**Background**
Archaeologists who survey sunken pile dwellings in lakes now send divers to photograph the lake bed in overlapping strips. Divers are scarce, and their time is short. We are a start-up formed by such a survey team. We need a mini tethered underwater ROV that flies these strips under remote control, and we want the first units with users this season.

**Goals**
- Carry two action cameras looking down, at least 350 mm apart, and four dive torches to light their field.
- Give the pilot a live picture that tilts at least 50° up and down.
- Move ahead, turn and change depth at a survey pace of 0.2 m/s, staying within 15° of level.
- Run 3 hours on a charge. Users change cells on the jetty without opening the electronics.
- Rise slowly if power fails. Pulling one plug at the surface stops all propulsion.

**Constraints**
- 30 vehicles a year, cheap by the standards of survey equipment.
- Fresh water to 20 m, IP68.
- At most 370 mm long, 560 mm wide and 240 mm high without the tether, and 5.5 kg. It stands on its own on land.
- Torches: 127 mm long, head 43 mm, barrel 25 mm, about 180 g, with their own cells.
- Cameras: 150 g in dive housings, each with two 3 mm hinge fingers for an M5 screw, with their own cells.
- Tether: one twisted pair for signals only, each wire 1.6 mm over its insulation. It may snatch with 135 N astern, or 45 N upwards at the stern.
- We have a workshop with saws, a small lathe and mill, a laser cutter, filament printers and an electronics bench. Job shops nearby offer sheet metal, welding, casting, moulding, powder printing, machining and coating.

The designer's answer:

**What the survey asks of the vehicle**

At 0.2 m/s, with about 0.06 m² of frontal area, drag is 0.5 × 1000 × 1.1 × 0.06 × 0.2² = 1.3 N, plus the tether's. Thrust is therefore easy. Staying level, dry and afloat with cameras and torches is harder. At 20 m the water presses with 0.2 MPa. Thirty a year pays for no moulds.

**Decisions**

1. **A narrow hull with outriggers.** A hull wide enough for cameras 350 mm apart would be bulky and full of drag. The shell is 200 mm wide, and two M5 rods, 305 mm long, carry a 16 × 1 mm aluminium boom on each side. Each boom holds a float, two torches and a camera arm. The camera hinges stand 392 mm apart, with torches ahead of and behind each camera. The torch heads are also the feet. A quarter of the vehicle's 4.7 kg on each torch bends a rod with 11.5 N × 72 mm / 6.4 mm³ = 129 MPa, against a yield of 450 MPa for grade A4-70 stainless.

2. **The electronics tube lies crosswise.** A lengthwise tube would look out through its end cap, and a wide tilt would need a dome. Crosswise, the pilot's camera tilts behind the clear wall, about an axis parallel to the tube. The tube is acrylic, 101.6 mm outside, 92 mm inside and 175 mm long. The lens clears the wall by about 3 mm through ±60°. A long-tube estimate puts buckling at 7000 MPa × (4.8/96.8)³ = 0.85 MPa.

3. **Cells in their own tubes.** Three 26650 cells in a row take 196 mm, but there are only 153 mm between the main caps. Two 34 mm tubes low in the hull hold three LiFePO4 cells each, and open without touching the electronics. Six cells hold 6 × 3.2 V × 3.3 Ah = 63 Wh, or 21 W for 3 hours. Computer, modem, webcam, lights and lasers take about 7 W.

4. **Push-fit caps.** Screwed flanges would put holes and clamping stress into acrylic. Depth presses each main cap home with 0.2 MPa × 6650 mm² = 1.3 kN, and a strap holds it at the surface. The O-ring groove is turned in one disc, so no cement seam lies under the ring. The 3.5 mm cord has 2.8 mm of room, a 20% squeeze. A syringe vent lets air out as the cap goes in.

5. **Floats from drain pipe.** Each 50 mm PVC pipe with its domes displaces 0.45 litre. Of 4.7 litres in all, 3.8 would remain without them, and the vehicle would sink. Foam blocks under the roof and an 85 g sinker set the trim.

6. **Three flooded motors.** A sealed motor needs a shaft seal that rubs and can leak. Brushless outrunners with lacquered windings run wet. Two drive and steer, one lifts. A fourth for sideways thrust has no place on strip work, nor any free contact in the 25-pin harness plug.
   - Each propeller is estimated to give 17 N at 0.1 N·m, still to be tested. A survey needs about 1 N from each forward one, so 0.1/17 = 0.006 N·m against 0.07 rated.
   - The rotor turns in two 684 ball bearings. At 17 N each bulkhead spoke sees at most 8.5 N × 9.5 mm / 15 mm³ = 5.4 MPa.

7. **A servo for the tilt.** The platform, estimated at 50 g and 20 mm off its axis, needs 0.01 N·m. The micro servo gives 0.1 continuously and 0.25 at its peak.

8. **Hand-set camera hinges.** A housing's weight acts 38 mm from its hinge: 1.5 N × 38 mm = 57 N·mm, which an M5 thumbscrew holds by friction from 14 N on (four faces, 5 mm radius, friction 0.2). The arms' standard finger joints take the given housings.

9. **The tether ends on a bollard, not on its solder.** Three turns round a 16 mm drum leave about a fortieth of the pull on the tail, at a friction of 0.2. A 6 mm acrylic brace leads the pull into both sides of the shell. At 135 N it bends with 67.5 N × 51 mm / 400 mm³ = 9 MPa, and twist adds about 10 MPa of shear. At 45 N upwards it bends with 22.5 N × 51 mm / 120 mm³ = 10 MPa, and twist adds 5 MPa. The sleeve leaves midway between the forward propellers and at their height, so thrust against the tether makes no couple.

10. **Rods that don't crush the shell.** Nuts jam on steel bushes. Of their force the acrylic feels only that of a rubber washer squeezed from 2 to 1.6 mm.

**Wires and control**

- A power-line modem puts Ethernet on the tether's pair. A 5 V supply from the surface holds the power switch closed, and pulling it cuts the drives.
- Twenty-five single wires pass the port cap in a stepped epoxy plug, so depth presses the epoxy onto its step.
- Outside, a service loop lets the housing come 80 mm forward to be opened. Eighteen splices lie on a tray in the open stern.
- Each pack has a 20 A fuse in its lid.

**How the pieces are made**

- Shell, frame, chassis, flat cap layers: laser-cut cast acrylic, mostly 3 mm; tabs and slots locate the frame and chassis pieces. The shell gets two hot bends of 3 mm inside radius and is annealed.
- Groove discs: turned acrylic, with edge radii and a lead-in for the ring.
- Tubes: sawn; the acrylic ones also get lead-ins for the O-rings.
- Carriers, clamps, links, camera brackets, bollard: powder-printed PA12, which allows slits, nut seats and curved arms without tooling.
- Bushes and float domes: turned from 316 stainless and PVC.
- Boards: FR4, etched and reflowed.
- Bought: motors, propellers, servo, computer, modem, webcam, cells, torches, cameras, seals, fasteners.

**Assembly, from the inside out**

1. Build the frame with its motors and spring it into the shell, then the brace and tray.
2. Build the chassis, plug in the harness, slide it into the tube, push the caps home, vacuum test and close the vents.
3. Strap in the housing. Fit bushes and rods.
4. Load and strap in the packs. Add outriggers, cameras, torches and floats.
5. Splice the harness astern of the shell, tie it down, wind on the tether and trim in water.

To change cells, loosen two straps, shift the tube inboard to free its lid from the shell, and pull the lid forward.

**Check against the brief**

| Target | Verdict |
|---|---|
| 30 a year, the first this season | Not shown: no moulds, but hours and delivery times must be worked out |
| Cost | Not costed; must be priced before release |
| 370 × 560 × 240 mm | Met: about 327 × 500 × 209 mm |
| 5.5 kg | Met: about 4.7 kg with all wires, over its 4.3 kg budget |
| Stands on land | Met: on four torch heads, with the cameras set to look down; once levelled, their housings clear flat ground by only 1 mm |
| 20 m, IP68 | To be tested; the floats are the limit, at 25 m |
| Cameras 350 mm apart | Met: 392 mm between hinges, 384 mm once the cameras are levelled |
| Four torches, given interfaces | Met: 25.6 mm sleeves, 3.2 mm finger slots |
| Pilot's tilt 50° | Met: 60° each way |
| 0.2 m/s, within 15° | To be tested; pitch in a dive must first be worked out (see below) |
| 3 hours | Vehicle to be tested; holds only at a mean of 21 W, or 0.8 × 63 Wh / 3 h = 17 W with aged cells in cold water. Torches met by calculation, on their low setting of 2.4 W: at their full 8 W their own cells last only about 1.1 hours, at 2.4 W they last 0.8 × 3.7 V × 3 Ah / 2.4 W = 3.7 hours, as cold water and age can take a fifth of a cell's charge; the photographs are still to be tested at that light; the cameras' own running time must be measured |
| Cells without opening the electronics | Met |
| Rises without power | To be tested: some 25 g spare, trimmed in water, less the tether's wet weight, which must still be worked out and, where it eats up that spare, be borne by small floats on the tether |
| Stop at the surface | To be tested |
| Snatch 135 N and 45 N | To be tested by a proof pull; the brace's calculated stresses stay under a third of the 70 MPa or so that breaks cast acrylic |

**Weak spots that stay open**

- Righting is estimated at 4.7 kg × 9.81 × 16 mm = 0.74 N·m at most. Full forward thrust, 34 N at 36 mm, makes 1.2 N·m and would overturn the vehicle. The computer therefore cuts thrust as the tilt nears 15°, where righting still balances 0.74 N·m × sin 15° / 36 mm = 5.3 N, over twice what a survey needs; that software is still to be written, and tried in the water. The vertical thruster pushes roughly 60 mm aft of the centre of mass, so its full 17 N, with 1.0 N·m, would overturn it too. At 15° righting balances 3.2 N there, and less under way: the software must limit both thrusts together, and a dive's drag at 0.2 m/s must be worked out.
- As set, the cameras look 8° outboard; the arm's first hinge corrects this.
- Changing a motor means cutting its splices.
- The light board may heat the acrylic behind it to an estimated 74 °C in warm air, near cast acrylic's limit of about 80 °C. Software must dim it out of the water, and long use there needs a test.

design.py (build123d, millimetres) builds the pieces and their assembly, and ends with product, the parts list, where each made piece names the folder of its shop programs. Its other words: bodies: what moves as one, the first standing still; joins: how the copies of a body hold; joints: a tree, each at 0 in the pose drawn; holds_by: the pair that keeps a setting, or hand, or load; lifted: off the floor for this move; cables: drawn only; order: each copy with the way it comes from, and how far; show: about six seconds of the product at work; yearly: how many are made in a year; spec: the ratings, loads, sizes and flows of such a product; drives: what moves each axis; tools: tool points with their payload; balances: it walks, flies, swims or balances. Part 1 of 4:

FILE: design.py
"""Small tethered survey ROV: an acrylic kit vehicle with side floats, four torches and two downward cameras.
x points to port, y aft, z up; y = 0 lies on the main tube's axis and the torch heads stand on z = 0."""
import math

from build123d import *


SIDES = (1, -1)  # port, starboard
SHEET = 3
PLAY = 0.4  # of a tab in its slot: covers the cut and the cast sheet's thickness
M2_HOLE, M3_HOLE, M4_HOLE, M5_HOLE = 2.2, 3.4, 4.5, 5.5
UP = (Align.CENTER, Align.CENTER, Align.MIN)
DOWN = (Align.CENTER, Align.CENTER, Align.MAX)

# Shell
HALF_WIDTH, ROOF_Z, KEEL_Z = 100, 209, 52
WALL_X = HALF_WIDTH - SHEET
BEND_R = 3
FLAT_X, FLAT_Z = WALL_X - BEND_R, ROOF_Z - SHEET - BEND_R
NOSE_Y, BROW_Y, STERN_Y = -139, 22, 188
NOSE_R, STERN_R = 28, 58
NOSE_TOP, THROAT = 106, (-33, 126, 40)
INLET_Y, INLET_X, INLET_Z, INLET_R = (81, 115), (55, 37), 187, 8
GRILLE = ([(0, 49), (24.5, 91.5), (-24.5, 91.5)], [(-22, 99), (22, 99), (12, 115), (-12, 115)], [(7.5, 49), (39, 49), (39, 68), (28.5, 87)])
ARM_WINDOW = (-92, 85, 40, 33)  # y, z, long, high
ARM_HOLE = (-103, 105, 2.5)  # y, z, diameter
ROD_Z, SHORT_ROD_Y, LONG_ROD_Y = 60, (-100, 100), (-50, 50)
ROD_D, SHORT_ROD, LONG_ROD, WASHER_T = 5, 220, 305, 1
# A rod's nuts are jammed on a steel bush; the sheet bears only the 100 N of a rubber washer that is squeezed 20%, under 3 MPa
BUSH_BORE, BUSH_D, BUSH_FLANGE, BUSH_FLANGE_T, BUSH_BREAK, CUSHION_T = 5.2, 7, 12, 1, 0.2, 1.6
BUSH_LONG, BUSH_HOLE = SHEET + CUSHION_T, BUSH_D + 0.3
TRIM, TRIM_SLOPE, TRIM_AT = (24, 43, 41), (15, 23), [(51, 38), (-51, 38), (82, 135), (56, 135)]  # foam blocks under the roof; those astern carry the harness

# Stern brace with the tether's bollard, whose horn lets the tether leave between the forward thrusters and at their height
BRACE_Y, BRACE_Z, BRACE_T, BRACE_WIDE, BRACE_TAB, BRACE_BELLY = 121, 98, 6, 20, 5, (107, 145)
BRACE_TOP = BRACE_Z + BRACE_T
BRACE_TAB_Y = [BRACE_Y + s * (BRACE_WIDE - BRACE_TAB) / 2 for s in SIDES]  # two tabs a side, far apart, take the pull's twist
BOLLARD_FOOT, BOLLARD_SCREWS, DRUM_D, DRUM_HIGH, TETHER_TURNS = (48, 24, 5), 36, 16, 24, 3
TETHER_D, SLEEVE_Y, TETHER_TIE_Y, HORN_Y, HORN_NOSE = 8, 143, 168, 174, 5  # the tether's sleeve, and the horn that it lies on
TIE_SLOT, THIN_TIE_WIDE, THIN_TIE_T = 4.5, 2.5, 1

# Main tube and its caps
TUBE_Z, TUBE_D, TUBE_BORE, TUBE_LONG, TUBE_LEAD = 151, 101.6, 92, 175, (3, 0.8)  # the lead-in slopes 15 degrees
CAP_D, SPIGOT_D, GROOVE_D = 107, 91.4, 86.4
LAND_T, CHANNEL_T, COVER_T = 1.5, 4, 1.5  # layers of a cap
# O-ring grooves are turned, with the radii of ISO 3601-2 and a lead-in on the end over which the ring goes on
GLAND_LEAD, GLAND_ANGLE, GLAND_EDGE_R, GLAND_FLOOR_R = 1.5, 20, 0.3, 0.4
NOSE_FLANK, GROOVE_T, BACK_FLANK = 3, 5, 1.5
GROOVE_DISC_T = NOSE_FLANK + GROOVE_T + BACK_FLANK
MAIN_RING = (86, 3.5)  # squeezed 20%, fills 69% of its groove
FLANGE_X = TUBE_LONG / 2
LAND_X = FLANGE_X - LAND_T
INNER_X = LAND_X - GROOVE_DISC_T
GROOVE_X = INNER_X + NOSE_FLANK
CHANNEL_X = FLANGE_X + SHEET
COVER_X = CHANNEL_X + CHANNEL_T  # the covers stand 1 mm clear of the shell's sides
VENT_D, VENT_BORE, VENT_LONG = 6.6, 4.7, CHANNEL_X - INNER_X  # barrel of a 1 ml syringe
VENT_HOLE, PLUNGER_HEAD, PLUNGER_NECK, PLUNGER_ROOM = VENT_D + 0.2, 9, 3, 24
CAP_PIN, CAP_PIN_HOLE, CAP_PINS = (4, 17.5), 4.2, [(25, s * 27) for s in SIDES]
PASSAGE_Y, PASSAGE, HARNESS_Y, PASSAGE_END = 27.5, (13, 41, 2), 26.5, (7, 38, 2.5)  # wire passage in the port cap, and its narrower end in the groove disc
POTTING_DEEP = 12
STRAP_Y, STRAP_WIDE, STRAP_T, STRAP_Z, STRAP_SLOT = 11.5, 13, 1.2, 53.3, 2.2
HULL_TIE_Y, HULL_TIE_Z, TIE_WIDE, TIE_T = 34, 44.2, 4.8, 1.3

# Inner frame
BULKHEAD_Y, BULKHEAD_Z = 81.5, (86, 168)
WALL_TAB_Z, TAB = (138, 159), 8
RIB, RIB_Z, RIB_TABS, RIB_NOTCH = (160, 9.5), 97, 44, 1.5
LOOM_GATE = (83, 115)  # x and z of the bulkhead's open corners
CRADLE_X, CRADLE_TAB_Z = 65, (101, 160)
FLOW_R, PAD_D, SPOKE = 24.5, 30, 10
SHELF_Z, SHELF_NECK = 127, 34
SENSOR_X, SENSOR_Z, SENSOR = -87, 133, (18, 30, 8)  # in still water, clear of the jets

# Harness: one 0.5 mm2 wire from each contact of its plug; the packs' leads have 1.5 mm2, the motors' tails 0.75 mm2
HARNESS_WIRE, PACK_WIRE, MOTOR_WIRE, TETHER_WIRE, SENSOR_WIRE = 1.3, 2.3, 1.8, 1.6, 1.2
CONTACTS = {"port motor": (13, 12, 11), "tether": (10, 9), "lift motor": (8, 7, 6), "sensor": (20, 18, 5, 4), "starboard motor": (3, 2, 1)}  # a splice for each wire
PACK_CONTACTS = {"starboard plus": (25, 24, 23), "minus": (22, 21, 19, 17), "port plus": (16, 15, 14)}  # a splice for each group
TRUNK = ((13, 10, 8, 20, 3), (12, 9, 7, 5, 2), (11, 6, 18, 4, 1), (25, 23, 21, 17, 15), (24, 22, 19, 16, 14))  # the harness outside the cap, in layers from the lowest up
TRUNK_PITCH = 1.35
TRUNK_WIDE = len(TRUNK) * TRUNK_PITCH
LOOM = {"port motor": MOTOR_WIRE, "tether": TETHER_WIRE, "lift motor": MOTOR_WIRE, "sensor": SENSOR_WIRE, "starboard motor": MOTOR_WIRE}  # the tails' layers, from the lowest up
LOOM_Y, LOOM_Z = BULKHEAD_Y + SHEET + (RIB[1] + RIB_NOTCH) / 2, RIB_Z + SHEET
LOOM_TIES = {"trunk": 72, "port motor": 36, "lift motor": -36}  # the top layer under each tie, and its x
WIRE_GAP = 1  # epoxy between two wires

# Splice tray in the open stern: the trunk comes down to port, the tails to starboard, and the splices lie across its window
TRAY_Y, TRAY_Z, TRAY_WIDE, TRAY_TAB, TRAY_END, TRAY_WINDOW = 122, 59, 24, 18, (42, 187), (26, 119, 179)
TRAY_TOP = TRAY_Z + SHEET
TRUNK_X, TAILS_X, DROP_Y, LEG_TIE_Y, LEAD_TIE_X, LEAD_TIE_Y = 57.5, -50, 102, 116, 32, 120
SPLICE_X, SPLICE_Y, SPLICE_PITCH, PACK_SPLICE_Y, PACK_SPLICE_PITCH, SPLICE_LONG, SPLICE_WALL = 12, 122.5, 2.3, 157.5, 5.5, 20, 0.4
SPLICE_Z = TRAY_TOP + 1.4

# Thrusters: 700 rpm/V outrunners
THRUSTER_X, THRUSTER_Z, LIFT_Y = 50, 130, 78
MOTOR_D, BASE_T = 28, 6
MOTOR_HOLES = [(9.5, 0), (-9.5, 0), (0, 8), (0, -8)]
SHAFT_D, BEARING_D, BEARING_T, BEARING_Z = 4, 9, 4, (2, 21)  # bearing 684
BEARING_FIT, SHAFT_GRIP = 0.01, 0.005  # each bearing has one tight ring and one that slides: the lower is pressed into the base (N7), the upper onto the shaft (k5)
CORE_Z, CORE_LONG, TEETH, MAGNETS = 9.5, 13, 9, 12
HUB_Z, HUB_LONG, HUB_D, SHAFT_FLAT, SHAFT_END = 45, 13, 9, 1.5, 64.5
PROP_PITCH, BLADES = 34, 3
BLADE = [(3.6, 7, 2.2), (10, 15, 2), (17, 21, 1.7), (23, 18, 1.3), (26.5, 11, 1), (28, 3, 0.7)]  # radius, chord, thickness

# Electronics chassis; heights count from the tube's axis
END_PLAY, KEY_PLAY = 1.8, 1  # at the thickest sheets the chassis still keeps no cap from seating
DISC_X, DISC_D = INNER_X - SHEET - END_PLAY, 91.2
KEY_Z, KEY_HIGH, KEY_DEEP = 26, 12, 3
KEY_POCKETS, KEY_POCKET_WIDE = [(SHEET / 2, s * KEY_Z) for s in SIDES], SHEET + PLAY  # in the caps' groove discs
SPINE_HIGH = 84
BOARD_T = 1.6
CONTROLLER, CONTROLLER_HOLES = (136, 78), (128, 70)
BOARD_GAP, COMPUTER_GAP, MODEM_GAP = 5, 15, 5
CONTROLLER_Y = SHEET + BOARD_GAP
COMPUTER_Y = CONTROLLER_Y + BOARD_T + COMPUTER_GAP
MODEM_Y = COMPUTER_Y + BOARD_T + MODEM_GAP
# The computer has a BeagleBone Black's outline, holes, headers and sockets, with its Ethernet end and pins 1 to starboard
STACK_X, COMPUTER, COMPUTER_OFF, MODEM_LONG = -9, (86.4, 54.6), -4.4, 74  # STACK_X is the middle of the headers
HEADER_PITCH, HEADER_PINS, HEADER_APART, HEADER_HIGH, HEADER_PIN = 2.54, 23, 48.26, 8.5, (0.64, 6)
STACK_HOLES = [(x, s * apart / 2) for x, apart in ((-33, HEADER_APART), (33, 41.9)) for s in SIDES]
ETHERNET_AT, ETHERNET_JACK, ETHERNET_PLUG, ETHERNET_OUT = (-50, 2.4), (13.5, 16, 21), (6.6, 11.7, 14), 8  # RJ45: its mouth, the jack, what goes in and what stands out
USB_AT, USB_JACK, USB_PLUG, USB_GRIP = (39.4, -10.4), (7, 14.5, 14), (4.5, 12, 9), (8, 16, 13)  # USB type A, likewise
MODEM_SOCKET_Z, MODEM_SOCKET_HIGH = -17, 4
ESC_X, ESC_PITCH, ESC = 40, 19, (25, 17, 6)
# D-sub with 25 size 20 contacts, to IEC 60807-3
DSUB_X, DSUB, DSUB_PITCH, DSUB_ROWS, DSUB_SCREWS = 60, (12.5, 53), 2.77, 2.84, 47.1
DSUB_BASE, DSUB_DEEP, DSUB_FLANGE, DSUB_BACK, DSUB_CUP, PLUG_POTTING = 6, 6.2, 0.8, 4.8, (1.8, 3.5), (8, 38, 5.4)
JACKSCREW, JACK_PITCH, JACK_PLACES = (2.85, 5), 0.635, [(0, s * DSUB_SCREWS / 2) for s in SIDES]  # 4-40 UNC
DSUB_SHELL = [(-4, -19.4, 2), (4, -18, 2), (4, 18, 2), (-4, 19.4, 2)]
LEAD_X = {"light": 10, "servo": 26, "modem": -28}  # sockets on the controller's edges

# Camera tilt
TILT_Y, PLATFORM_OFF, TILT = -18, 14, 60
PLATFORM_Y = TILT_Y - PLATFORM_OFF
LIGHT_BOARD = (138, 30)
LENS_D, LASER_X, LASER_D, WEBCAM_SCREW_X, LIGHT_SCREW_X = 14, 46, 6, 24.5, 63
LIGHT_PADS, LIGHT_PAD_Z = {"lead": 7, "port laser": 18, "starboard laser": -18}, 12.2
LEDS = [(-60, 7), (-33.5, -11), (33.5, -11), (60, 7)]
ARM_X, ARM_R, ARM_TAB = 38.5, 11.5, 12
HORN_T, HORN_HOLE = 3, 8  # aluminium horn, tapped M2
SERVO_X, SERVO, SERVO_MID, SERVO_HOLES, SERVO_EAR = 46.5, (22.8, 12.2, 22.5), 5.4, 27.2, 10  # micro servo
SERVO_WAY_X = 36  # the servo leaves its bracket inboard, through a slot in the spine
PIVOT_X = ARM_X - 0.3 - 2.4
WEBCAM_BACK, SPINE_CLIP, WEBCAM_CLIP_Z, CLIP_WIRE, WIRE_PITCH, PAD_PITCH = PLATFORM_Y + 4.2, (20, 10), 5, 2, 1.25, 3.6

# Battery tubes
PACK_D, PACK_BORE, PACK_LONG, PACK_LEAD, PACK_Y = 34, 30, 290, (2.5, 0.75), -120
PACK_X, PACK_Z = WALL_X - PACK_D / 2, ROD_Z + (ROD_D + PACK_D) / 2
LID_D, LID_T, LID_EAR, LID_LEAN = 40, 6, (11, 48), 25
PACK_SPIGOT, PACK_GROOVE, PACK_GROOVE_T, PACK_RING = 29.5, 25.3, 4, (25, 3)  # the ring is squeezed 22%, and fills 75% of its groove
LID_DISC_T = 2 * NOSE_FLANK + PACK_GROOVE_T
PLUG_T, PACK_WIRE_UP, PACK_WIRE_HOLES = 6, 7, (8, 10)  # rear plug; the water presses the potting onto the step between its holes
PACK_WIRE_APART, PACK_STOP_UP = PACK_WIRE + WIRE_GAP, 10
CELL_D, CELL_LONG = 26.2, 65.2  # 26650 cell
CELL_DROP = (PACK_BORE - CELL_D) / 2  # the plus lead lies in the room above the cells
BUTTON_T, SPRING_TAB, CONTACT_D, CONTACT_T = 4, 10, 14, 0.5
SPRING_LONG, SPRING_FREE, SPRING_WIRE, SPRING_TURNS = 24, 38, 1, 6  # it presses with 10 N, and takes cells up to 69 long
MINUS_UP, PACK_VENT_UP = PACK_WIRE_UP - PACK_WIRE_APART / 2, -8  # gas from a cell drives the vent's plunger out
# The fuse lies in the lid, between the button and the plus lead: a low-profile mini blade fuse to ISO 8820-9
PACK_FUSE, FUSE_UP, HOLDER, HOLDER_UP, FUSE_DISC = (10.9, 8.7, 3.8), 4.7, (14, 7, 6), 3, 28
FUSE_TAG, FUSE_TAG_AT = (1.6, 2.5), (4, 8.5)
LID_BACK = PACK_Y + LID_DISC_T
BUTTON_Y = LID_BACK + HOLDER[2]
CONTACT_Y = BUTTON_Y + BUTTON_T + 3 * CELL_LONG + SPRING_LONG  # the air behind it carries the stern
PLUG_Y = PACK_Y + PACK_LONG - PLUG_T
STRUT, STRUT_UP = (12, PLUG_Y - CONTACT_Y - SHEET), -CELL_DROP - SHEET / 2  # the strut lies on the spring's axis
PACK_STRAP_Y, PACK_STRAP_WIDE = (-36, 66), 16

# Floats and their carriers
BOOM_X, BOOM_D, BOOM_WALL = 128, 16, 1
FLOAT_Z, FLOAT_D, FLOAT_BORE, FLOAT_Y = 103, 50, 46.4, (-94, 104)  # drain pipe 50 x 1.8
DOME_SPIGOT, DOME_BORE, DOME_STEP, DOME_FLOOR, DOME_DEEP = 10, 42, 8, 22, 19.5
FLOAT_TIE_Y, FLOAT_TIE_WIDE, FLOAT_TIE_T = (-69, 75), 7.6, 1.6
NUT_M5 = 4.7
CARRIER_X, CARRIER_WIDE, CARRIER_SLIT = (HALF_WIDTH + WASHER_T + NUT_M5, 143), 24, (1.2, 14)  # saddle, slit and rod hole

# Torches
TORCH_X, TORCH_Y = 169, (-102, 111)
HEAD_D, HEAD_LONG, BARREL_D, TAIL_D, TAIL_Z, TORCH_LONG = 43, 29, 25, 29, 86, 127
TORCH_RING, TORCH_RING_Z = (38, 3), (19, 23)
TAIL_FLUTES = (6, 6, 24, 1.2)  # count, and the cutter's width, length and depth
TAIL_THREAD, TAIL_THREAD_LONG = 23, 12
TORCH_CELL_Z, TORCH_CELL = 40, (18.4, 69)  # 18650 cell with its protection board
BLOCK, BLOCK_WIDE, BLOCK_GAP, BLOCK_APART, BLOCK_SCREWS = 28, 10, 0.8, 44, 22
CLAMP_PLATE, SLEEVE_D, SLEEVE_Z, SET_SCREW_Z, SET_SCREW_BOSS = 2.5, 33, (39, 69), 56, 19
BOOM_Y = (TORCH_Y[0] - (BLOCK_APART + BLOCK_WIDE) / 2, TORCH_Y[1] + (BLOCK_APART + BLOCK_WIDE) / 2)

# Side cameras: action camera finger hinges, 3.2 mm slots 6 mm apart on an M5 screw
FINGER, FINGER_SLOT, FINGER_R, FORK, HINGE_HOLE = 3, 3.2, 7.5, 15.2, 5.3
COLLAR_D, COLLAR_LONG, COLLAR_REACH, COLLAR_EAR, COLLAR_SCREW = 24, 36, 31, 10, (-15.5, 20)  # slit and screws
LINK, DROOP, SPLAY = 33, 7, 8  # the collar's fork hangs by DROOP, the links rise outboard by SPLAY
BRACKET_WIDE, BRACKET_EYE = 20, (-10, -34)
NUT_SEAT, NUT_SEAT_FLATS, NUT_BOSS, NUT_BOSS_D = 3.5, 8.2, 2.5, 12.4  # the dome nuts are stuck in their seats
CASE, CASE_OFF, CASE_BACK, CASE_WALL, DOOR_T = (70, 54, 29), 11, 14, 4, 6
CASE_SWING = (-8, 100)

# Sinker
SINKER_D, SINKER_T, SINKER_Z, EYE_Z = 33, 12, 34, 52.8


def outline(corners):
    """A face through corners (x, y), or (x, y, radius) where they are rounded."""
    with BuildSketch() as face:
        Polygon(*[c[:2] for c in corners], align=None)
        for x, y, *radius in corners:
            if radius:
                fillet(face.vertices().sort_by_distance((x, y, 0))[0], radius[0])
    return face.sketch


def both(corners):
    """The corners of a right half, followed by those of the left half."""
    return [*corners, *[(-x, *rest) for x, *rest in corners[::-1]]]


def lying(centre, axis, across=None):
    """The place of a piece whose own z lies along axis, and its own x along across."""
    return Location(Plane(centre, x_dir=across or ((0, 1, 0) if axis[0] else (1, 0, 0)), z_dir=axis))


# ---------------------------------------------------------------- shell and inner frame

def shell_roof():
    """The flat roof between the bends, in x and y."""
    with BuildSketch() as roof:
        add(outline(both([(FLAT_X, BROW_Y), (FLAT_X, INLET_Y[0]), (INLET_X[0], INLET_Y[0], 3), (INLET_X[1], INLET_Y[1], 2), (FLAT_X, INLET_Y[1]), (FLAT_X, STERN_Y)])))
        for window in (*GRILLE, [(-x, y) for x, y in GRILLE[2][::-1]]):
            add(outline([(x, y, 1.5) for x, y in window]), mode=Mode.SUBTRACT)
    return roof.sketch


def shell_side():
    """A flat side below its bend, in y and z."""
    with BuildSketch() as side:
        add(outline([(NOSE_Y, KEEL_Z, NOSE_R), (STERN_Y, KEEL_Z, STERN_R), (STERN_Y, FLAT_Z), (INLET_Y[1], FLAT_Z), (INLET_Y[1], INLET_Z, INLET_R),
                     (INLET_Y[0], INLET_Z, INLET_R), (INLET_Y[0], FLAT_Z), (BROW_Y, FLAT_Z), THROAT, (NOSE_Y, NOSE_TOP, NOSE_R)]))
        with Locations(ARM_WINDOW[:2]):
            SlotOverall(*ARM_WINDOW[2:], mode=Mode.SUBTRACT)
        with Locations(ARM_HOLE[:2]):
            Circle(ARM_HOLE[2] / 2, mode=Mode.SUBTRACT)
        with Locations((PACK_Y - LID_T / 2, PACK_Z)):  # takes the rim of the battery lid
            RectangleRounded(LID_T + 1, 23, 1, mode=Mode.SUBTRACT)
        with Locations((PACK_Y + PACK_LONG + SHEET / 2, PACK_Z + PACK_STOP_UP)):  # takes the tab of the battery end, so that the tube cannot leave its lid
            Rectangle(SHEET + 2 * PLAY, TAB + 2 * PLAY, mode=Mode.SUBTRACT)
        with Locations([(y, ROD_Z) for y in SHORT_ROD_Y + LONG_ROD_Y]):
            Circle(BUSH_HOLE / 2, mode=Mode.SUBTRACT)
        with Locations([(y, PACK_Z + (PACK_D + SHEET) / 2) for y in PACK_STRAP_Y]):  # the straps come back round the keel, so no slot lies near a rod
            RectangleRounded(PACK_STRAP_WIDE + 2, SHEET, 0.8, mode=Mode.SUBTRACT)
        with Locations([(HULL_TIE_Y, TUBE_Z + s * (HULL_TIE_Z + SHEET / 2)) for s in SIDES]):
            RectangleRounded(TIE_WIDE + 2, SHEET, 0.8, mode=Mode.SUBTRACT)
        with Locations([(BULKHEAD_Y + SHEET / 2, z) for z in WALL_TAB_Z]):
            Rectangle(SHEET + PLAY, TAB + PLAY, mode=Mode.SUBTRACT)
        with Locations([(y, BRACE_Z + BRACE_T / 2) for y in BRACE_TAB_Y]):
            RectangleRounded(BRACE_TAB + PLAY, BRACE_T + 1.5 * PLAY, 0.6, mode=Mode.SUBTRACT)
        with Locations((TRAY_Y, TRAY_Z + SHEET / 2)):
            RectangleRounded(TRAY_TAB + PLAY, SHEET + PLAY, 0.6, mode=Mode.SUBTRACT)
    return side.sketch


BEND_SPANS = ((BROW_Y, INLET_Y[0]), (INLET_Y[1], STERN_Y))


def make_shell():
    with BuildPart() as shell:
        extrude(Plane.YZ.offset(WALL_X) * shell_side(), SHEET, dir=(1, 0, 0))
        for front, back in BEND_SPANS:
            with BuildSketch(Plane.XZ.offset(-back)):
                with Locations((FLAT_X, FLAT_Z)):
                    Circle(BEND_R + SHEET)
                    Circle(BEND_R, mode=Mode.SUBTRACT)
                    Rectangle(BEND_R + SHEET, BEND_R + SHEET, align=Align.MIN, mode=Mode.INTERSECT)
            extrude(amount=back - front)
        mirror(about=Plane.YZ)
        extrude(Plane.XY.offset(ROOF_Z - SHEET) * shell_roof(), SHEET, dir=(0, 0, 1))
    return shell.part


def make_bulkhead():
    low, high = BULKHEAD_Z
    gate_x, gate_z = LOOM_GATE
    with BuildPart() as bulkhead:
        with BuildSketch():
            add(outline(both([(54, low, 4), (62, 92), (72, RIB_Z, 4), (gate_x, RIB_Z, 2), (gate_x, gate_z, 4), (WALL_X, gate_z, 2), (WALL_X, high, 2),
                              (SHELF_NECK / 2, high, 4), (SHELF_NECK / 2, SHELF_Z)])))
            with Locations([(s * (SHELF_NECK / 2 - 2), SHELF_Z) for s in SIDES]):  # the notch ends in round reliefs
                Circle(2, mode=Mode.SUBTRACT)
            with Locations([(0, z) for z in WALL_TAB_Z]):
                with GridLocations(2 * WALL_X, 0, 2, 1):
                    RectangleRounded(2 * SHEET, TAB, 1)
            with Locations([(s * THRUSTER_X, THRUSTER_Z) for s in SIDES]):
                Circle(FLOW_R, mode=Mode.SUBTRACT)
                Circle(PAD_D / 2)
                Rectangle(SPOKE, 2 * FLOW_R)
                Circle(3, mode=Mode.SUBTRACT)  # oil reaches the lower bearing here
                with Locations(MOTOR_HOLES):
                    Circle(M3_HOLE / 2, mode=Mode.SUBTRACT)
            with Locations([(s * CRADLE_X, z) for s in SIDES for z in CRADLE_TAB_Z]):
                Rectangle(SHEET + PLAY, TAB + PLAY, mode=Mode.SUBTRACT)
            with Locations([(s * RIB_TABS / 2, RIB_Z + SHEET / 2) for s in SIDES]):
                Rectangle(TAB + PLAY, SHEET + PLAY, mode=Mode.SUBTRACT)
        extrude(amount=SHEET)
    return bulkhead.part


def make_bulkhead_rib():
    """Stiffens the bulkhead against the thrusters, and carries the loom."""
    with BuildPart() as rib:
        with BuildSketch():
            add(outline(both([(RIB[0] / 2, 0), (RIB[0] / 2, RIB[1], 4)])))
            with GridLocations(RIB_TABS, 0, 2, 1):
                Rectangle(TAB, 2 * SHEET)
            with Locations([(x, 0) for x in LOOM_TIES.values()]):
                RectangleRounded(TIE_SLOT, 2 * RIB_NOTCH, 0.6, mode=Mode.SUBTRACT)
        extrude(amount=SHEET)
    return rib.part


def make_cradle():
    horn, under_roof, foot = STRAP_Z + 2 * STRAP_SLOT, ROOF_Z - SHEET - PLAY, CRADLE_TAB_Z[0] - 6
    with BuildPart() as cradle:
        with BuildSketch():
            add(outline([(0, TUBE_Z - horn, 2), (BROW_Y + 3, TUBE_Z - horn, 4), (BROW_Y + 10, foot, 4), (BULKHEAD_Y, foot), (BULKHEAD_Y, BULKHEAD_Z[1]),
                         (45, under_roof, 10), (BROW_Y - PLAY, under_roof), (BROW_Y - PLAY, TUBE_Z + horn, 1), (0, TUBE_Z + horn, 2)]))
            with Locations([(BULKHEAD_Y, z) for z in CRADLE_TAB_Z]):
                Rectangle(2 * SHEET, TAB)
            with Locations((0, TUBE_Z)):
                Circle(TUBE_D / 2 + 0.05, mode=Mode.SUBTRACT)
            with Locations([(STRAP_Y, TUBE_Z + s * (STRAP_Z + STRAP_SLOT / 2)) for s in SIDES]):  # the strap is threaded through these slots
                RectangleRounded(STRAP_WIDE + 1.2, STRAP_SLOT, 0.5, mode=Mode.SUBTRACT)
            with Locations([(HULL_TIE_Y, TUBE_Z + s * (HULL_TIE_Z + SHEET / 2 - PLAY)) for s in SIDES]):
                RectangleRounded(TIE_WIDE + 2, SHEET, 0.8, mode=Mode.SUBTRACT)
        extrude(amount=SHEET)
    return cradle.part


def make_motor_shelf():
    """Carries the vertical motor, and hides behind it from the propeller's jet."""
    notch_y = BULKHEAD_Y + SHEET / 2 - LIFT_Y
    with BuildPart() as shelf:
        with BuildSketch():
            Circle(PAD_D / 2)
            with Locations((0, notch_y)):
                RectangleRounded(SHELF_NECK + 8, 3 * SHEET + PLAY, 1)
            with Locations([(s * (SHELF_NECK / 2 + 4 - PLAY / 2), notch_y) for s in SIDES]):
                Rectangle(8, SHEET + PLAY, mode=Mode.SUBTRACT)
            Circle(3, mode=Mode.SUBTRACT)
            with Locations([(y, x) for x, y in MOTOR_HOLES]):
                Circle(M3_HOLE / 2, mode=Mode.SUBTRACT)
        extrude(amount=SHEET)
    return shelf.part


def make_stern_brace():
    """Leads the tether's pull from the bollard into both sides of the shell; it passes ahead of the propellers."""
    front, back = BRACE_Y - BRACE_WIDE / 2, BRACE_Y + BRACE_WIDE / 2
    with BuildPart() as brace:
        with BuildSketch():
            add(outline(both([(28, BRACE_BELLY[0], 20), (44, front, 20), (WALL_X, front), (WALL_X, back), (36, back, 10), (14, BRACE_BELLY[1], 10)])))
            with Locations([(0, y) for y in BRACE_TAB_Y]):
                RectangleRounded(2 * HALF_WIDTH, BRACE_TAB, 0.6)
            with Locations((0, BRACE_Y)):
                with GridLocations(BOLLARD_SCREWS, 0, 2, 1):
                    Circle(M4_HOLE / 2, mode=Mode.SUBTRACT)
        extrude(amount=BRACE_T)
    return brace.part


def make_tether_bollard():
    """The tether's pair takes three turns round the drum, which leave a fortieth of its pull on the tail; its sleeve is tied on the horn."""
    foot, drum, top = BOLLARD_FOOT[2], DRUM_D / 2, BOLLARD_FOOT[2] + DRUM_HIGH
    heel, root, nose, saddle = BRACE_BELLY[1] - BRACE_Y, SLEEVE_Y - BRACE_Y, HORN_Y - BRACE_Y, THRUSTER_Z - TETHER_D / 2 - BRACE_TOP
    with BuildPart() as bollard:
        with BuildSketch():
            RectangleRounded(*BOLLARD_FOOT[:2], 6)
            with GridLocations(BOLLARD_SCREWS, 0, 2, 1):
                Circle(M4_HOLE / 2, mode=Mode.SUBTRACT)
        extrude(amount=foot)
        with BuildSketch(Plane.XZ):
            add(outline([(0, foot), (drum + 3, foot), (drum, foot + 3, 4), (drum, top, 0.5), (drum + 4, top, 1), (drum + 4, top + 3, 1), (0, top + 3)]))
        revolve(axis=Axis.Z)
        with BuildSketch(Plane.YZ):
            add(outline([(0, 0), (heel, 0, 2), (nose - 11, saddle - HORN_NOSE, 2), (nose - 2, saddle - HORN_NOSE), (nose - 2, saddle - HORN_NOSE - 2, 0.6), (nose, saddle - HORN_NOSE - 2, 0.6),
                         (nose, saddle, 3), (root, saddle, 2), (drum + 4, 2 * foot, 3), (0, 2 * foot)]))
        extrude(amount=TETHER_D / 2, both=True)
    return bollard.part


def make_splice_tray():
    """Keeps the splices and the packs' leads tied down, 35 mm under the propellers; it is open from below and from astern."""
    front, back = TRAY_Y - TRAY_WIDE / 2, TRAY_Y + TRAY_WIDE / 2
    half, first, last = TRAY_WINDOW
    with BuildPart() as tray:
        with BuildSketch():
            add(outline(both([(WALL_X, front, 1), (WALL_X, back, 1), (TRUNK_X + TRUNK_WIDE, back, 6), (*TRAY_END, 6)])))
            with Locations((0, TRAY_Y)):
                RectangleRounded(2 * HALF_WIDTH, TRAY_TAB, 1)
            add(outline(both([(half, first, 3), (half, last, 3)])), mode=Mode.SUBTRACT)
            with Locations([(x + s * (TRUNK_WIDE + TIE_SLOT) / 2, LEG_TIE_Y) for x in (TRUNK_X, TAILS_X) for s in SIDES]):
                RectangleRounded(TIE_SLOT, TIE_SLOT, 0.8, mode=Mode.SUBTRACT)
            with Locations([(s * LEAD_TIE_X, LEAD_TIE_Y - TIE_SLOT / 2) for s in SIDES]):
                RectangleRounded(TIE_SLOT, TIE_SLOT, 0.8, mode=Mode.SUBTRACT)
        extrude(amount=SHEET)
    return tray.part


def make_rod_bush():
    """Its origin lies on the flange's face toward the sheet."""
    with BuildPart() as bush:
        Cylinder(BUSH_FLANGE / 2, BUSH_FLANGE_T, align=DOWN)
        Cylinder(BUSH_D / 2, BUSH_LONG, align=UP)
        ends = bush.edges().filter_by(GeomType.CIRCLE).sort_by(Axis.Z)
        chamfer([ends[0], ends[-1]], BUSH_BREAK)
        Hole(BUSH_BORE / 2)
    return bush.part


def make_trim_float():
    """Its origin lies on the front edge of its top; the slope clears the main tube."""
    wide, long, high = TRIM
    with BuildPart() as foam:
        with BuildSketch(Plane.YZ):
            add(outline([(0, 0), (0, TRIM_SLOPE[1] - high, 3), (TRIM_SLOPE[0], -high, 3), (long, -high, 3), (long, 0)]))
        extrude(amount=wide / 2, both=True)
    return foam.part


def make_depth_sensor():
    with BuildPart() as sensor:
        Box(*SENSOR, align=UP)
        fillet(sensor.edges().filter_by(Axis.Z), 2)
        with Locations((0, 8, SENSOR[2])):  # pressure port
            Cylinder(2.5, 2, align=UP)
    return sensor.part


# ---------------------------------------------------------------- thrusters

def make_motor_base():
    top = BEARING_Z[1] + BEARING_T
    with BuildPart() as base:
        Cylinder(MOTOR_D / 2, BASE_T, align=UP)
        chamfer(base.edges().filter_by(GeomType.CIRCLE).sort_by(Axis.Z)[0], 0.5)
        Cylinder(5.5, top, align=UP)
        Cylinder(BEARING_D / 2 - 0.6, top, align=UP, mode=Mode.SUBTRACT)
        Cylinder((BEARING_D - BEARING_FIT) / 2, BEARING_Z[0] + BEARING_T, align=UP, mode=Mode.SUBTRACT)
        with Locations((0, 0, BEARING_Z[1])):
            Cylinder((BEARING_D + BEARING_FIT) / 2, BEARING_T, align=UP, mode=Mode.SUBTRACT)
        with Locations(Rot(0, 0, -135)):  # way for the snap ring
            Box(MOTOR_D, 7.4, BEARING_Z[0] + 0.1, align=(Align.MIN, Align.CENTER, Align.MIN), mode=Mode.SUBTRACT)
        with Locations(MOTOR_HOLES):
            Cylinder(1.5, BASE_T, align=UP, mode=Mode.SUBTRACT)
    return base.part


def make_motor_winding():
    with BuildPart() as winding:
        with BuildSketch():
            Circle(11)
            Circle(10.1, mode=Mode.SUBTRACT)
            with PolarLocations(10.5, TEETH, 180 / TEETH):
                Rectangle(3, 1.4, mode=Mode.SUBTRACT)
            Circle(6.5)
            with PolarLocations(8.2, TEETH):
                Rectangle(4.6, 2)
            Circle(5.5, mode=Mode.SUBTRACT)
        extrude(amount=CORE_LONG)
        with BuildSketch(Plane.XY.offset(-2)):
            with PolarLocations(8.2, TEETH):
                RectangleRounded(3, 4.4, 1)
        extrude(amount=CORE_LONG + 4)
    return winding.part


def make_motor_bell():
    """Magnet bell with its shaft, which has a flat for the propeller and an M4 end."""
    shaft, rim, seat, clip = SHAFT_D / 2, MOTOR_D / 2, BEARING_Z[1] + BEARING_T, BEARING_Z[0]
    journal, tight = (SHAFT_D - BEARING_FIT) / 2, (SHAFT_D + SHAFT_GRIP) / 2
    with BuildPart() as bell:
        with BuildSketch(Plane.XZ):
            Polygon((0, 0.3), (journal - 0.3, 0.3), (journal, 0.6), (journal, clip - 0.65), (1.6, clip - 0.65), (1.6, clip), (journal, clip),
                    (journal, BEARING_Z[1] - 0.5), (tight, BEARING_Z[1]), (tight, seat), (2.8, seat), (2.8, seat + 2),
                    (rim - 1, seat + 2), (rim - 1, BASE_T + 0.6), (rim, BASE_T + 0.6), (rim, seat + 3), (rim - 2, seat + 5), (6, seat + 7), (4, seat + 10), (4, HUB_Z),
                    (shaft, HUB_Z), (shaft, SHAFT_END - 0.4), (shaft - 0.4, SHAFT_END), (0, SHAFT_END), align=None)
        revolve(axis=Axis.Z)
        with BuildSketch(Plane.XY.offset(CORE_Z)):
            with PolarLocations(rim - 1.7, MAGNETS):
                Rectangle(1.8, 5)
        extrude(amount=CORE_LONG)
        with BuildSketch(Plane.XY.offset(seat + 2)):
            with PolarLocations(8.5, 3):
                Ellipse(2.8, 5.5)
        extrude(amount=7, mode=Mode.SUBTRACT)
        with Locations((SHAFT_FLAT, 0, HUB_Z)):
            Box(SHAFT_D, SHAFT_D, SHAFT_END - HUB_Z, align=(Align.MIN, Align.CENTER, Align.MIN), mode=Mode.SUBTRACT)
    return bell.part


def propeller(hand):
    with BuildPart() as blade:
        for radius, chord, thick in BLADE:
            with BuildSketch(Plane.YZ.offset(radius)):
                with Locations((0, HUB_LONG / 2)):
                    Ellipse(chord / 2, thick / 2, rotation=hand * math.degrees(math.atan2(PROP_PITCH, 2 * math.pi * radius)))
        loft()
    with BuildPart() as prop:
        Cylinder(HUB_D / 2, HUB_LONG, align=UP)
        with PolarLocations(0, BLADES):
            add(blade.part)
        with BuildSketch():
            Circle(SHAFT_D / 2 + 0.02)
            with Locations((SHAFT_FLAT + 0.02, 0)):
                Rectangle(SHAFT_D, SHAFT_D, align=(Align.MIN, Align.CENTER), mode=Mode.SUBTRACT)
        extrude(amount=HUB_LONG, mode=Mode.SUBTRACT)
    return prop.part


def make_right_propeller():
    return propeller(1)


def make_left_propeller():
    return propeller(-1)


# ---------------------------------------------------------------- main tube and caps

def make_main_tube():
    inner, outer, (long, lead) = TUBE_BORE / 2, TUBE_D / 2, TUBE_LEAD
    with BuildPart() as tube:
        with BuildSketch(Plane.XZ):
            Polygon((inner + lead, 0), (outer, 0), (outer, TUBE_LONG), (inner + lead, TUBE_LONG), (inner, TUBE_LONG - long), (inner, long), align=None)
        revolve(axis=Axis.Z)
    return tube.part


def cap_disc(diameter, thick, wired):
    """One layer of a main cap, centred by the vent barrel and clocked by two pins; its x points aft."""
    with BuildPart() as disc:
        with BuildSketch():
            Circle(diameter / 2)
            Circle(VENT_HOLE / 2, mode=Mode.SUBTRACT)
            with Locations(CAP_PINS):
                Circle(CAP_PIN_HOLE / 2, mode=Mode.SUBTRACT)
            if wired:
                with Locations((PASSAGE_Y, 0)):
                    RectangleRounded(*PASSAGE, mode=Mode.SUBTRACT)
        extrude(amount=thick)
    return disc.part


def make_port_flange():
    return cap_disc(CAP_D, SHEET, True)


def make_starboard_flange():
    return cap_disc(CAP_D, SHEET, False)


def make_port_land():
    return cap_disc(SPIGOT_D, LAND_T, True)


def make_starboard_land():
    return cap_disc(SPIGOT_D, LAND_T, False)


def gland(outside, floor, wide, thick):
    """Half section of a disc with an O-ring groove; its nose, with the lead-in, lies on z = 0."""
    rim, root, back = outside / 2, floor / 2, NOSE_FLANK + wide
    nose = rim - GLAND_LEAD * math.tan(math.radians(GLAND_ANGLE))
    return outline([(0, 0), (nose, 0, GLAND_EDGE_R), (rim, GLAND_LEAD), (rim, NOSE_FLANK, GLAND_EDGE_R), (root, NOSE_FLANK, GLAND_FLOOR_R),
                    (root, back, GLAND_FLOOR_R), (rim, back, GLAND_EDGE_R), (rim, thick), (0, thick)])


def groove_disc(wired):
    """The innermost layer of a main cap, which carries its O-ring; its x points aft."""
    with BuildPart() as disc:
        with BuildSketch(Plane.XZ):
            add(gland(SPIGOT_D, GROOVE_D, GROOVE_T, GROOVE_DISC_T))
        revolve(axis=Axis.Z)
        Hole(VENT_HOLE / 2)
        with Locations(CAP_PINS):
            Hole(CAP_PIN_HOLE / 2)
        with BuildSketch():  # the chassis' tabs stand in these pockets
            with Locations(KEY_POCKETS):
                SlotCenterToCenter(KEY_HIGH, KEY_POCKET_WIDE, rotation=90)
        extrude(amount=KEY_DEEP, mode=Mode.SUBTRACT)
        if wired:  # the passage narrows here, and the water presses the potting onto that step
            with BuildSketch():
                with Locations((HARNESS_Y, 0)):
                    RectangleRounded(*PASSAGE_END)
            extrude(amount=GROOVE_DISC_T, mode=Mode.SUBTRACT)
    return disc.part


def make_port_groove_disc():
    return groove_disc(True)


def make_starboard_groove_disc():
    return groove_disc(False)


def make_cap_cover():
    with BuildPart() as cover:
        with BuildSketch():
            Circle(CAP_D / 2)
            Circle(PLUNGER_ROOM / 2, mode=Mode.SUBTRACT)
        extrude(amount=COVER_T)
    return cover.part


def make_cap_spacer():
    """Lies between flange and cover, ahead of the strap."""
    with BuildPart() as spacer:
        with BuildSketch():
            Circle(CAP_D / 2)
            with Locations((STRAP_Y - STRAP_WIDE / 2 - 0.3, 0)):
                Rectangle(CAP_D, CAP_D, align=(Align.MIN, Align.CENTER), mode=Mode.SUBTRACT)
            Circle(PLUNGER_ROOM / 2, mode=Mode.SUBTRACT)
        extrude(amount=CHANNEL_T)
    return spacer.part


def make_cap_pad():
    """Two lie behind the strap; the harness leaves between them."""
    with BuildPart() as pad:
        with BuildSketch():
            Circle(CAP_D / 2)
            with Locations((STRAP_Y + STRAP_WIDE / 2 + 0.3, PASSAGE[1] / 2)):
                Rectangle(CAP_D, CAP_D, align=Align.MIN, mode=Mode.INTERSECT)
            with Locations(CAP_PINS[0]):
                Circle(CAP_PIN_HOLE / 2, mode=Mode.SUBTRACT)
        extrude(amount=CHANNEL_T)
    return pad.part


def make_cap_pin():
    with BuildPart() as pin:
        Cylinder(CAP_PIN[0] / 2, CAP_PIN[1], align=UP)
    return pin.part


def make_vent_barrel():
    with BuildPart() as barrel:
        Cylinder(VENT_D / 2, VENT_LONG, align=UP)
        Cylinder(VENT_BORE / 2, VENT_LONG, align=UP, mode=Mode.SUBTRACT)
    return barrel.part


def make_vent_plunger():
    with BuildPart() as plunger:
        Cylinder(VENT_D / 2, 0.8, align=UP)  # bears on the barrel
        with Locations((0, 0, 0.8)):
            Cylinder(1.5, PLUNGER_NECK, align=UP)
        with Locations((0, 0, 0.8 + PLUNGER_NECK)):
            Cylinder(PLUNGER_HEAD / 2, 1.5, align=UP)
        Cylinder(1.8, 12, align=DOWN)
        with Locations((0, 0, -7), (0, 0, -11)):
            Cylinder(VENT_BORE / 2 + 0.15, 1.5)
    return plunger.part


def pin_place(pin):
    """Where a contact of the D-sub lies from its middle, across and up. Its wire keeps that height until it is outside the cap."""
    return (-DSUB_ROWS / 2, (7 - pin) * DSUB_PITCH) if pin <= 13 else (DSUB_ROWS / 2, (19.5 - pin) * DSUB_PITCH)


PINS = range(1, 26)
PIN_PLACES = [pin_place(pin) for pin in PINS]


def layer_top(name):
    """Height of the tails up to and with this layer."""
    return sum(list(LOOM.values())[:list(LOOM).index(name) + 1])


def make_cap_potting():
    """Each wire is bared for 4 mm inside it and its strands are filled with solder, so that no water creeps along under the insulation."""
    with BuildPart() as potting:
        with BuildSketch():
            with Locations((HARNESS_Y, 0)):
                RectangleRounded(*PASSAGE_END)
        extrude(amount=GROOVE_DISC_T)
        with BuildSketch(Plane.XY.offset(GROOVE_DISC_T)):
            with Locations((PASSAGE_Y, 0)):
                RectangleRounded(*PASSAGE)
        extrude(amount=POTTING_DEEP - GROOVE_DISC_T)
        with BuildSketch():
            with Locations((HARNESS_Y, 0)):
                with Locations(PIN_PLACES):
                    Circle(HARNESS_WIRE / 2 + 0.02)
        extrude(amount=POTTING_DEEP, mode=Mode.SUBTRACT)
    return potting.part


def make_tube_strap():
    """Runs lengthwise round the tube, through both caps and both cradles; on top it doubles back on itself."""
    top = STRAP_Z + STRAP_T
    with BuildPart() as strap:
        with BuildSketch():
            RectangleRounded(2 * (CHANNEL_X + STRAP_T), 2 * top, STRAP_T)
            Rectangle(2 * CHANNEL_X, 2 * STRAP_Z, mode=Mode.SUBTRACT)
            add(outline([(-58, top), (62, top), (57, top + 2, 4), (-50, top + 2, 4)]))
        extrude(amount=STRAP_WIDE / 2, both=True)
    return strap.part


def make_hull_tie():
    """Three cable ties in a chain hold the shell's sides together round the housing."""
    top = HULL_TIE_Z + TIE_T
    with BuildPart() as tie:
        with BuildSketch():
            RectangleRounded(2 * (HALF_WIDTH + TIE_T), 2 * top, TIE_T)
            Rectangle(2 * HALF_WIDTH, 2 * HULL_TIE_Z, mode=Mode.SUBTRACT)
            for s, slope, tail in ((1, -8, 30), (-1, 163, 52)):
                with Locations(Pos(s * (HALF_WIDTH + 2), top - 2.5) * Rot(0, 0, slope)):
                    Rectangle(tail, TIE_T, align=(Align.MIN, Align.CENTER))
                neck = [(s * (HALF_WIDTH + out), top - down) for out, down in ((0.5, 6), (0.5, 19), (TIE_T, 19), (3, 11), (6, 6))]  # each head tapers into its strap
                Polygon(*neck[::s], align=None)
        extrude(amount=TIE_WIDE / 2, both=True)
        with BuildSketch():
            with Locations([(s * (HALF_WIDTH + 4), top - 3) for s in SIDES]):
                RectangleRounded(7, 8, 1)
            with Locations((0, -top - 2)):
                RectangleRounded(8, 6, 1)
        extrude(amount=TIE_WIDE / 2 + 0.8, both=True)
        with BuildSketch():
            with BuildLine():
                ThreePointArc((0, -top - 3), (-7, -top - 38), (-22, -top - 62))
                offset(amount=TIE_WIDE / 2 - 0.4, kind=Kind.ARC)
            make_face()
        extrude(amount=TIE_T / 2, both=True)
    return tie.part


def bundle_tie(plate, bundle, wide=THIN_TIE_WIDE, thick=THIN_TIE_T):
    """Round a strip of plate (width, thickness) and the bundle (width, height, corner radius) that lies on it; its origin lies on the plate."""
    inside = outline(both([(plate[0] / 2, -plate[1]), (plate[0] / 2, bundle[1] / 4), (bundle[0] / 2, *bundle[1:])]))
    with BuildPart() as tie:
        with BuildSketch():
            add(inside)
            offset(amount=thick)
            add(inside, mode=Mode.SUBTRACT)
            with Locations((0, bundle[1] + 2 * thick)):
                RectangleRounded(5 * thick, 3 * thick, 0.8)
        extrude(amount=wide / 2, both=True)
    return tie.part


def make_tether_tie():
    return bundle_tie((TETHER_D, HORN_NOSE), (TETHER_D, TETHER_D, TETHER_D / 2 - 0.3), TIE_WIDE, TIE_T)


def make_lead_tie():
    """Across all the wires on one side of the tray's window."""
    span = TRAY_END[1] - LEAD_TIE_Y
    return bundle_tie((span, SHEET), (span - 1, 2 * (SPLICE_Z - TRAY_TOP), 0.8))


def loom_tie(top_layer, plate=RIB[1] - RIB_NOTCH):
    wide, high = (TRUNK_WIDE, TRUNK_WIDE) if top_layer == "trunk" else (3 * MOTOR_WIRE, layer_top(top_layer))
    return bundle_tie((plate, SHEET), (wide + 0.2, high + 0.1, 0.8))


def splice(harness, tail):
    """Heat-shrink sleeve, lined with glue, over a soldered joint: shrunk on the harness' wires toward +z, and on the tail toward -z."""
    end, joint = SPLICE_LONG / 2, max(harness, tail) / 2 + 0.02
    inside = [(tail / 2 + 0.02, -end), (tail / 2 + 0.02, 3 - end), (joint, 5 - end), (joint, end - 5), (harness / 2 + 0.02, end - 3), (harness / 2 + 0.02, end)]
    with BuildPart() as sleeve:
        with BuildSketch(Plane.XZ):
            Polygon(*inside, *[(radius + SPLICE_WALL, z) for radius, z in inside[::-1]], align=None)
        revolve(axis=Axis.Z)
    return sleeve.part


# ---------------------------------------------------------------- electronics chassis and camera tilt

SERVO_BRACKET_X = SERVO_X + SERVO_EAR


def make_spine():
    """The upright plate that carries the boards and the tilt brackets."""
    with BuildPart() as spine:
        with BuildSketch():
            Rectangle(2 * DISC_X, SPINE_HIGH)
            with Locations([(0, s * KEY_Z) for s in SIDES]):
                Rectangle(2 * (INNER_X + KEY_DEEP - KEY_PLAY), KEY_HIGH)
            with Locations((8, SPINE_HIGH / 2)):  # leads cross the top edge here
                RectangleRounded(56, 10, 2, mode=Mode.SUBTRACT)
            for x, z, wide, high in ((0, 23, 112, 18), (-32, -28, 48, 18), (14, -28, 38, 18)):
                with Locations((x, z)):
                    RectangleRounded(wide, high, 1.5, mode=Mode.SUBTRACT)
            with GridLocations(*CONTROLLER_HOLES, 2, 2):
                Circle(M3_HOLE / 2, mode=Mode.SUBTRACT)
            with Locations((SHEET / 2 - PIVOT_X, 0)):
                Rectangle(SHEET + PLAY, TAB + PLAY, mode=Mode.SUBTRACT)
            with Locations((SERVO_BRACKET_X + SHEET / 2, 0)):
                Rectangle(SHEET + PLAY, 20 + PLAY, mode=Mode.SUBTRACT)
            with Locations((SERVO_WAY_X, 0)):  # open to the end, where a driver reaches the servo's rear screw
                RectangleRounded(DISC_X, SERVO[1] + 1, 2, align=(Align.MIN, Align.CENTER), mode=Mode.SUBTRACT)
        extrude(amount=SHEET)
    return spine.part

def make_chassis_disc():
    """Open to the rim aft, for the harness to port and the Ethernet lead to starboard."""
    with BuildSketch() as window:
        Circle(DISC_D / 2 - 7)
        with Locations((-7, 0)):
            Rectangle(DISC_D, DISC_D, align=(Align.MAX, Align.CENTER), mode=Mode.INTERSECT)
        fillet(window.vertices().group_by(Axis.X)[-1], 3)
        with Locations((-5, 0)):  # clears the servo, its screws and the vent
            RectangleRounded(20, SERVO[1] + 2, 2)
    with BuildPart() as disc:
        with BuildSketch():
            Circle(DISC_D / 2)
            add(window.sketch, mode=Mode.SUBTRACT)
            with Locations([(SHEET / 2, s * KEY_Z) for s in SIDES]):
                Rectangle(SHEET + PLAY, KEY_HIGH + PLAY, mode=Mode.SUBTRACT)
            with Locations((12, 0)):
                RectangleRounded(DISC_D / 2, PASSAGE[1], 3, align=(Align.MIN, Align.CENTER), mode=Mode.SUBTRACT)
        extrude(amount=SHEET)
    return disc.part


def make_servo_bracket():
    """Its origin lies on the tilt axis; its tail passes through the spine."""
    with BuildPart() as bracket:
        with BuildSketch():
            add(outline([(-12, -10, 8), (-TILT_Y - 4, -10), (-TILT_Y - 4, -14), (-TILT_Y, -14), (-TILT_Y, -10), (-TILT_Y + 5.5, -10, 1),
                         (-TILT_Y + 5.5, 10, 1), (-TILT_Y, 10), (-TILT_Y, 14), (-TILT_Y - 4, 14), (-TILT_Y - 4, 10), (-12, 10, 8)]))
            with Locations((SERVO_MID, 0)):
                Rectangle(SERVO[0] + PLAY, SERVO[1] + PLAY, mode=Mode.SUBTRACT)
                SlotCenterToCenter(SERVO_HOLES, M2_HOLE, mode=Mode.SUBTRACT)  # the heads lie outboard; the servo's case keeps the nuts from turning
        extrude(amount=SHEET)
    return bracket.part


def make_pivot_bracket():
    with BuildPart() as bracket:
        with BuildSketch():
            add(outline([(-6, -5, 4), (-TILT_Y, -10), (-TILT_Y, 10), (-6, 5, 4)]))
            with Locations((-TILT_Y, 0)):
                Rectangle(2 * SHEET, TAB)
            Circle(1.6, mode=Mode.SUBTRACT)
        extrude(amount=SHEET)
    return bracket.part


def tilt_arm(holes):
    with BuildPart() as arm:
        with BuildSketch():
            add(outline([(-PLATFORM_OFF, -ARM_R), (6, -ARM_R, 5), (6, ARM_R, 5), (-PLATFORM_OFF, ARM_R)]))
            with Locations((-PLATFORM_OFF, 0)):
                Rectangle(2 * SHEET, ARM_TAB)
            for height, d in holes:
                with Locations((0, height)):
                    Circle(d / 2, mode=Mode.SUBTRACT)
        extrude(amount=SHEET)
    return arm.part


def make_drive_arm():
    return tilt_arm([(0, 5), (HORN_HOLE, M2_HOLE), (-HORN_HOLE, M2_HOLE)])


def make_pivot_arm():
    return tilt_arm([(0, 3.3)])


def make_platform():
    with BuildPart() as platform:
        with BuildSketch():
            RectangleRounded(*LIGHT_BOARD, 2)
            Circle((LENS_D + PLAY) / 2, mode=Mode.SUBTRACT)
            with Locations((0, LIGHT_BOARD[1] / 2)):  # the leads reach the light board here
                RectangleRounded(48, 10, 1.5, mode=Mode.SUBTRACT)
            with GridLocations(2 * ARM_X + SHEET, 0, 2, 1):
                Rectangle(SHEET + PLAY, ARM_TAB + PLAY, mode=Mode.SUBTRACT)
            with GridLocations(2 * LASER_X, 0, 2, 1):
                Circle(LASER_D / 2 + 0.15, mode=Mode.SUBTRACT)  # the lasers are aimed parallel while their glue sets
            with Locations([(s * x, 0) for s in SIDES for x in (WEBCAM_SCREW_X, LIGHT_SCREW_X)]):
                Circle(M2_HOLE / 2, mode=Mode.SUBTRACT)
        extrude(amount=SHEET)
    return platform.part


def make_light_board():
    with BuildPart() as board:
        with BuildSketch():
            RectangleRounded(*LIGHT_BOARD, 2)
            Circle(LENS_D / 2 + 0.5, mode=Mode.SUBTRACT)
            for x, d in ((WEBCAM_SCREW_X, 5), (LASER_X, 2.5), (LIGHT_SCREW_X, M2_HOLE)):
                with GridLocations(2 * x, 0, 2, 1):
                    Circle(d / 2, mode=Mode.SUBTRACT)
        extrude(amount=BOARD_T)
    return board.part


def make_controller():
    with BuildPart() as board:
        with BuildSketch():
            RectangleRounded(*CONTROLLER, 3)
            with GridLocations(*CONTROLLER_HOLES, 2, 2):
                Circle(1.6, mode=Mode.SUBTRACT)
            with Locations((STACK_X, 0)):
                with Locations(STACK_HOLES):
                    Circle(1.6, mode=Mode.SUBTRACT)
            with Locations((DSUB_X, 0)):
                with Locations(JACK_PLACES):
                    Circle(1.6, mode=Mode.SUBTRACT)
        extrude(amount=BOARD_T)
    return board.part


def mouth(at, jack):
    """The place of a socket's mouth on the computer, with its z pointing out; the computer's y points down."""
    return lying((at[0], -at[1], -jack[0] / 2), outboard(math.copysign(1, at[0])), (0, 0, 1))


def make_computer():
    with BuildPart() as computer:
        with BuildSketch():
            with Locations((COMPUTER_OFF, 0)):
                RectangleRounded(*COMPUTER, 6)
            with Locations(STACK_HOLES):
                Circle(1.6, mode=Mode.SUBTRACT)
        extrude(amount=BOARD_T)
        with GridLocations(0, HEADER_APART, 1, 2):  # female headers P8 and P9
            Box(HEADER_PINS * HEADER_PITCH, 2 * HEADER_PITCH, HEADER_HIGH, align=DOWN)
        with BuildSketch(Plane.XY.offset(-HEADER_HIGH)):
            with GridLocations(0, HEADER_APART, 1, 2):
                with GridLocations(HEADER_PITCH, HEADER_PITCH, HEADER_PINS, 2):
                    Rectangle(1, 1)
        extrude(amount=HEADER_PIN[1] + 0.5, mode=Mode.SUBTRACT)
        with Locations((-4, 0), (14, 0)):  # processor, memory
            Box(14, 14, 1.4, align=DOWN)
        with Locations((-43, 17.5)):  # power jack, unused
            Box(14, 9, 11, align=DOWN)
        with Locations(mouth(ETHERNET_AT, ETHERNET_JACK)):
            Box(*ETHERNET_JACK, align=DOWN)
            Box(*[size + 0.1 for size in ETHERNET_PLUG], align=DOWN, mode=Mode.SUBTRACT)
            Box(5, 4.2, ETHERNET_PLUG[2], align=(Align.MIN, Align.CENTER, Align.MAX), mode=Mode.SUBTRACT)
            with Locations((0, 0, -1.45)):  # the latch springs out behind this lip
                Box(5.6, 4.2, 8, align=(Align.MIN, Align.CENTER, Align.MAX), mode=Mode.SUBTRACT)
        with Locations(mouth(USB_AT, USB_JACK)):
            Box(*USB_JACK, align=DOWN)
            Box(USB_PLUG[0] - 0.04, USB_PLUG[1] - 0.04, USB_PLUG[2] + 0.3, align=DOWN, mode=Mode.SUBTRACT)
    return computer.part


def make_computer_header():
    """Pins on a body that makes up the gap to the computer's headers."""
    with BuildPart() as header:
        Box(HEADER_PINS * HEADER_PITCH, 2 * HEADER_PITCH, COMPUTER_GAP - HEADER_HIGH, align=UP)
        with BuildSketch(Plane.XY.offset(COMPUTER_GAP - HEADER_HIGH)):
            with GridLocations(HEADER_PITCH, HEADER_PITCH, HEADER_PINS, 2):
                Rectangle(HEADER_PIN[0], HEADER_PIN[0])
        extrude(amount=HEADER_PIN[1])
    return header.part


def make_ethernet_plug():
    """Its origin lies in the jack's mouth."""
    high, wide, deep = ETHERNET_PLUG
    with BuildPart() as plug:
        with Locations((0, 0, -deep)):
            Box(high, wide, deep + ETHERNET_OUT, align=UP)
        with BuildSketch(Plane.XZ):  # latch
            Polygon((high / 2, 1 - deep), (high / 2, 3 - deep), (4.2, -5), (4.2, 5), (4.9, 5), (4.9, -1.5), (5.5, -1.5), (4.9, -5), align=None)
        extrude(amount=2, both=True)
    return plug.part


def make_usb_plug():
    """Angled; its origin lies in the socket's mouth, and the lead leaves its side."""
    with BuildPart() as plug:
        Box(*USB_GRIP, align=UP)
        fillet(plug.edges().filter_by(Axis.X).group_by(Axis.Z)[-1], 2)
        Box(*USB_PLUG, align=DOWN)
    return plug.part


def make_modem():
    with BuildPart() as modem:
        with BuildSketch():
            RectangleRounded(MODEM_LONG, COMPUTER[1], 3)
            with Locations(STACK_HOLES):
                Circle(1.6, mode=Mode.SUBTRACT)
        extrude(amount=BOARD_T)
        for x, y, size in ((4 - MODEM_LONG / 2, -ETHERNET_AT[1], (8, 12, MODEM_SOCKET_HIGH)), (14, 0, (16, 16, 2)), (-11, -2, (12, 12, 7)),
                           (LEAD_X["modem"] - STACK_X, -MODEM_SOCKET_Z - 3.5, (10, 7, MODEM_SOCKET_HIGH))):
            with Locations((x, y, BOARD_T)):  # root of the Ethernet lead, chip, line transformer, lead socket
                Box(*size, align=UP)
    return modem.part


def make_speed_controller():
    with BuildPart() as esc:
        Box(*ESC, align=UP)
        fillet(esc.edges().filter_by(Axis.X).group_by(Axis.Z)[-1], 2)
    return esc.part


def dsub_shell(grown):
    with BuildSketch() as shell:
        add(outline(DSUB_SHELL))
        offset(amount=grown)
    return shell.sketch


def make_harness_socket():
    """The board's half, with the pins and two tapped posts, whose feet are soldered into the board."""
    with BuildPart() as socket:
        Box(*DSUB, DSUB_BASE, align=UP)
        with Locations(JACK_PLACES):
            Cylinder(1.5, 3, align=DOWN)
        with BuildSketch(Plane.XY.offset(DSUB_BASE)):
            add(dsub_shell(0.5))
            add(outline(DSUB_SHELL), mode=Mode.SUBTRACT)
            with Locations(PIN_PLACES):
                Circle(0.5)
        extrude(amount=DSUB_DEEP - 0.4)
        with BuildSketch(Plane.XY.offset(DSUB_BASE)):
            with Locations(JACK_PLACES):
                RegularPolygon(4.75 / 2, 6, major_radius=False)
                Circle(JACKSCREW[0] / 2, mode=Mode.SUBTRACT)
        extrude(amount=DSUB_DEEP)
    return socket.part


def make_harness_plug():
    """The packs' half, with shrouded contacts and a solder cup for each wire; its origin lies on the flange's front."""
    with BuildPart() as plug:
        with BuildSketch():
            RectangleRounded(*DSUB, 1)
            with Locations(JACK_PLACES):
                Circle(1.55, mode=Mode.SUBTRACT)
        extrude(amount=DSUB_FLANGE)
        extrude(dsub_shell(0.5), DSUB_BACK, dir=(0, 0, 1))
        with BuildSketch():
            add(dsub_shell(-0.02))
            with Locations(PIN_PLACES):
                Circle(0.52, mode=Mode.SUBTRACT)
        extrude(amount=-DSUB_DEEP)
        with BuildSketch(Plane.XY.offset(DSUB_BACK)):
            with Locations(PIN_PLACES):
                Circle(DSUB_CUP[0] / 2)
                Circle(0.55, mode=Mode.SUBTRACT)
        extrude(amount=DSUB_CUP[1])
    return plug.part


def make_plug_potting():
    """Poured round the soldered cups, it grips the wires' insulation in place of a hood, for which the tube has no room."""
    with BuildPart() as potting:
        with BuildSketch():
            RectangleRounded(*PLUG_POTTING[:2], 2)
            with Locations(PIN_PLACES):
                Circle(HARNESS_WIRE / 2 + 0.02, mode=Mode.SUBTRACT)
        extrude(amount=PLUG_POTTING[2])
        with Locations(PIN_PLACES):
            Cylinder(DSUB_CUP[0] / 2 + 0.02, DSUB_CUP[1], align=UP, mode=Mode.SUBTRACT)
    return potting.part
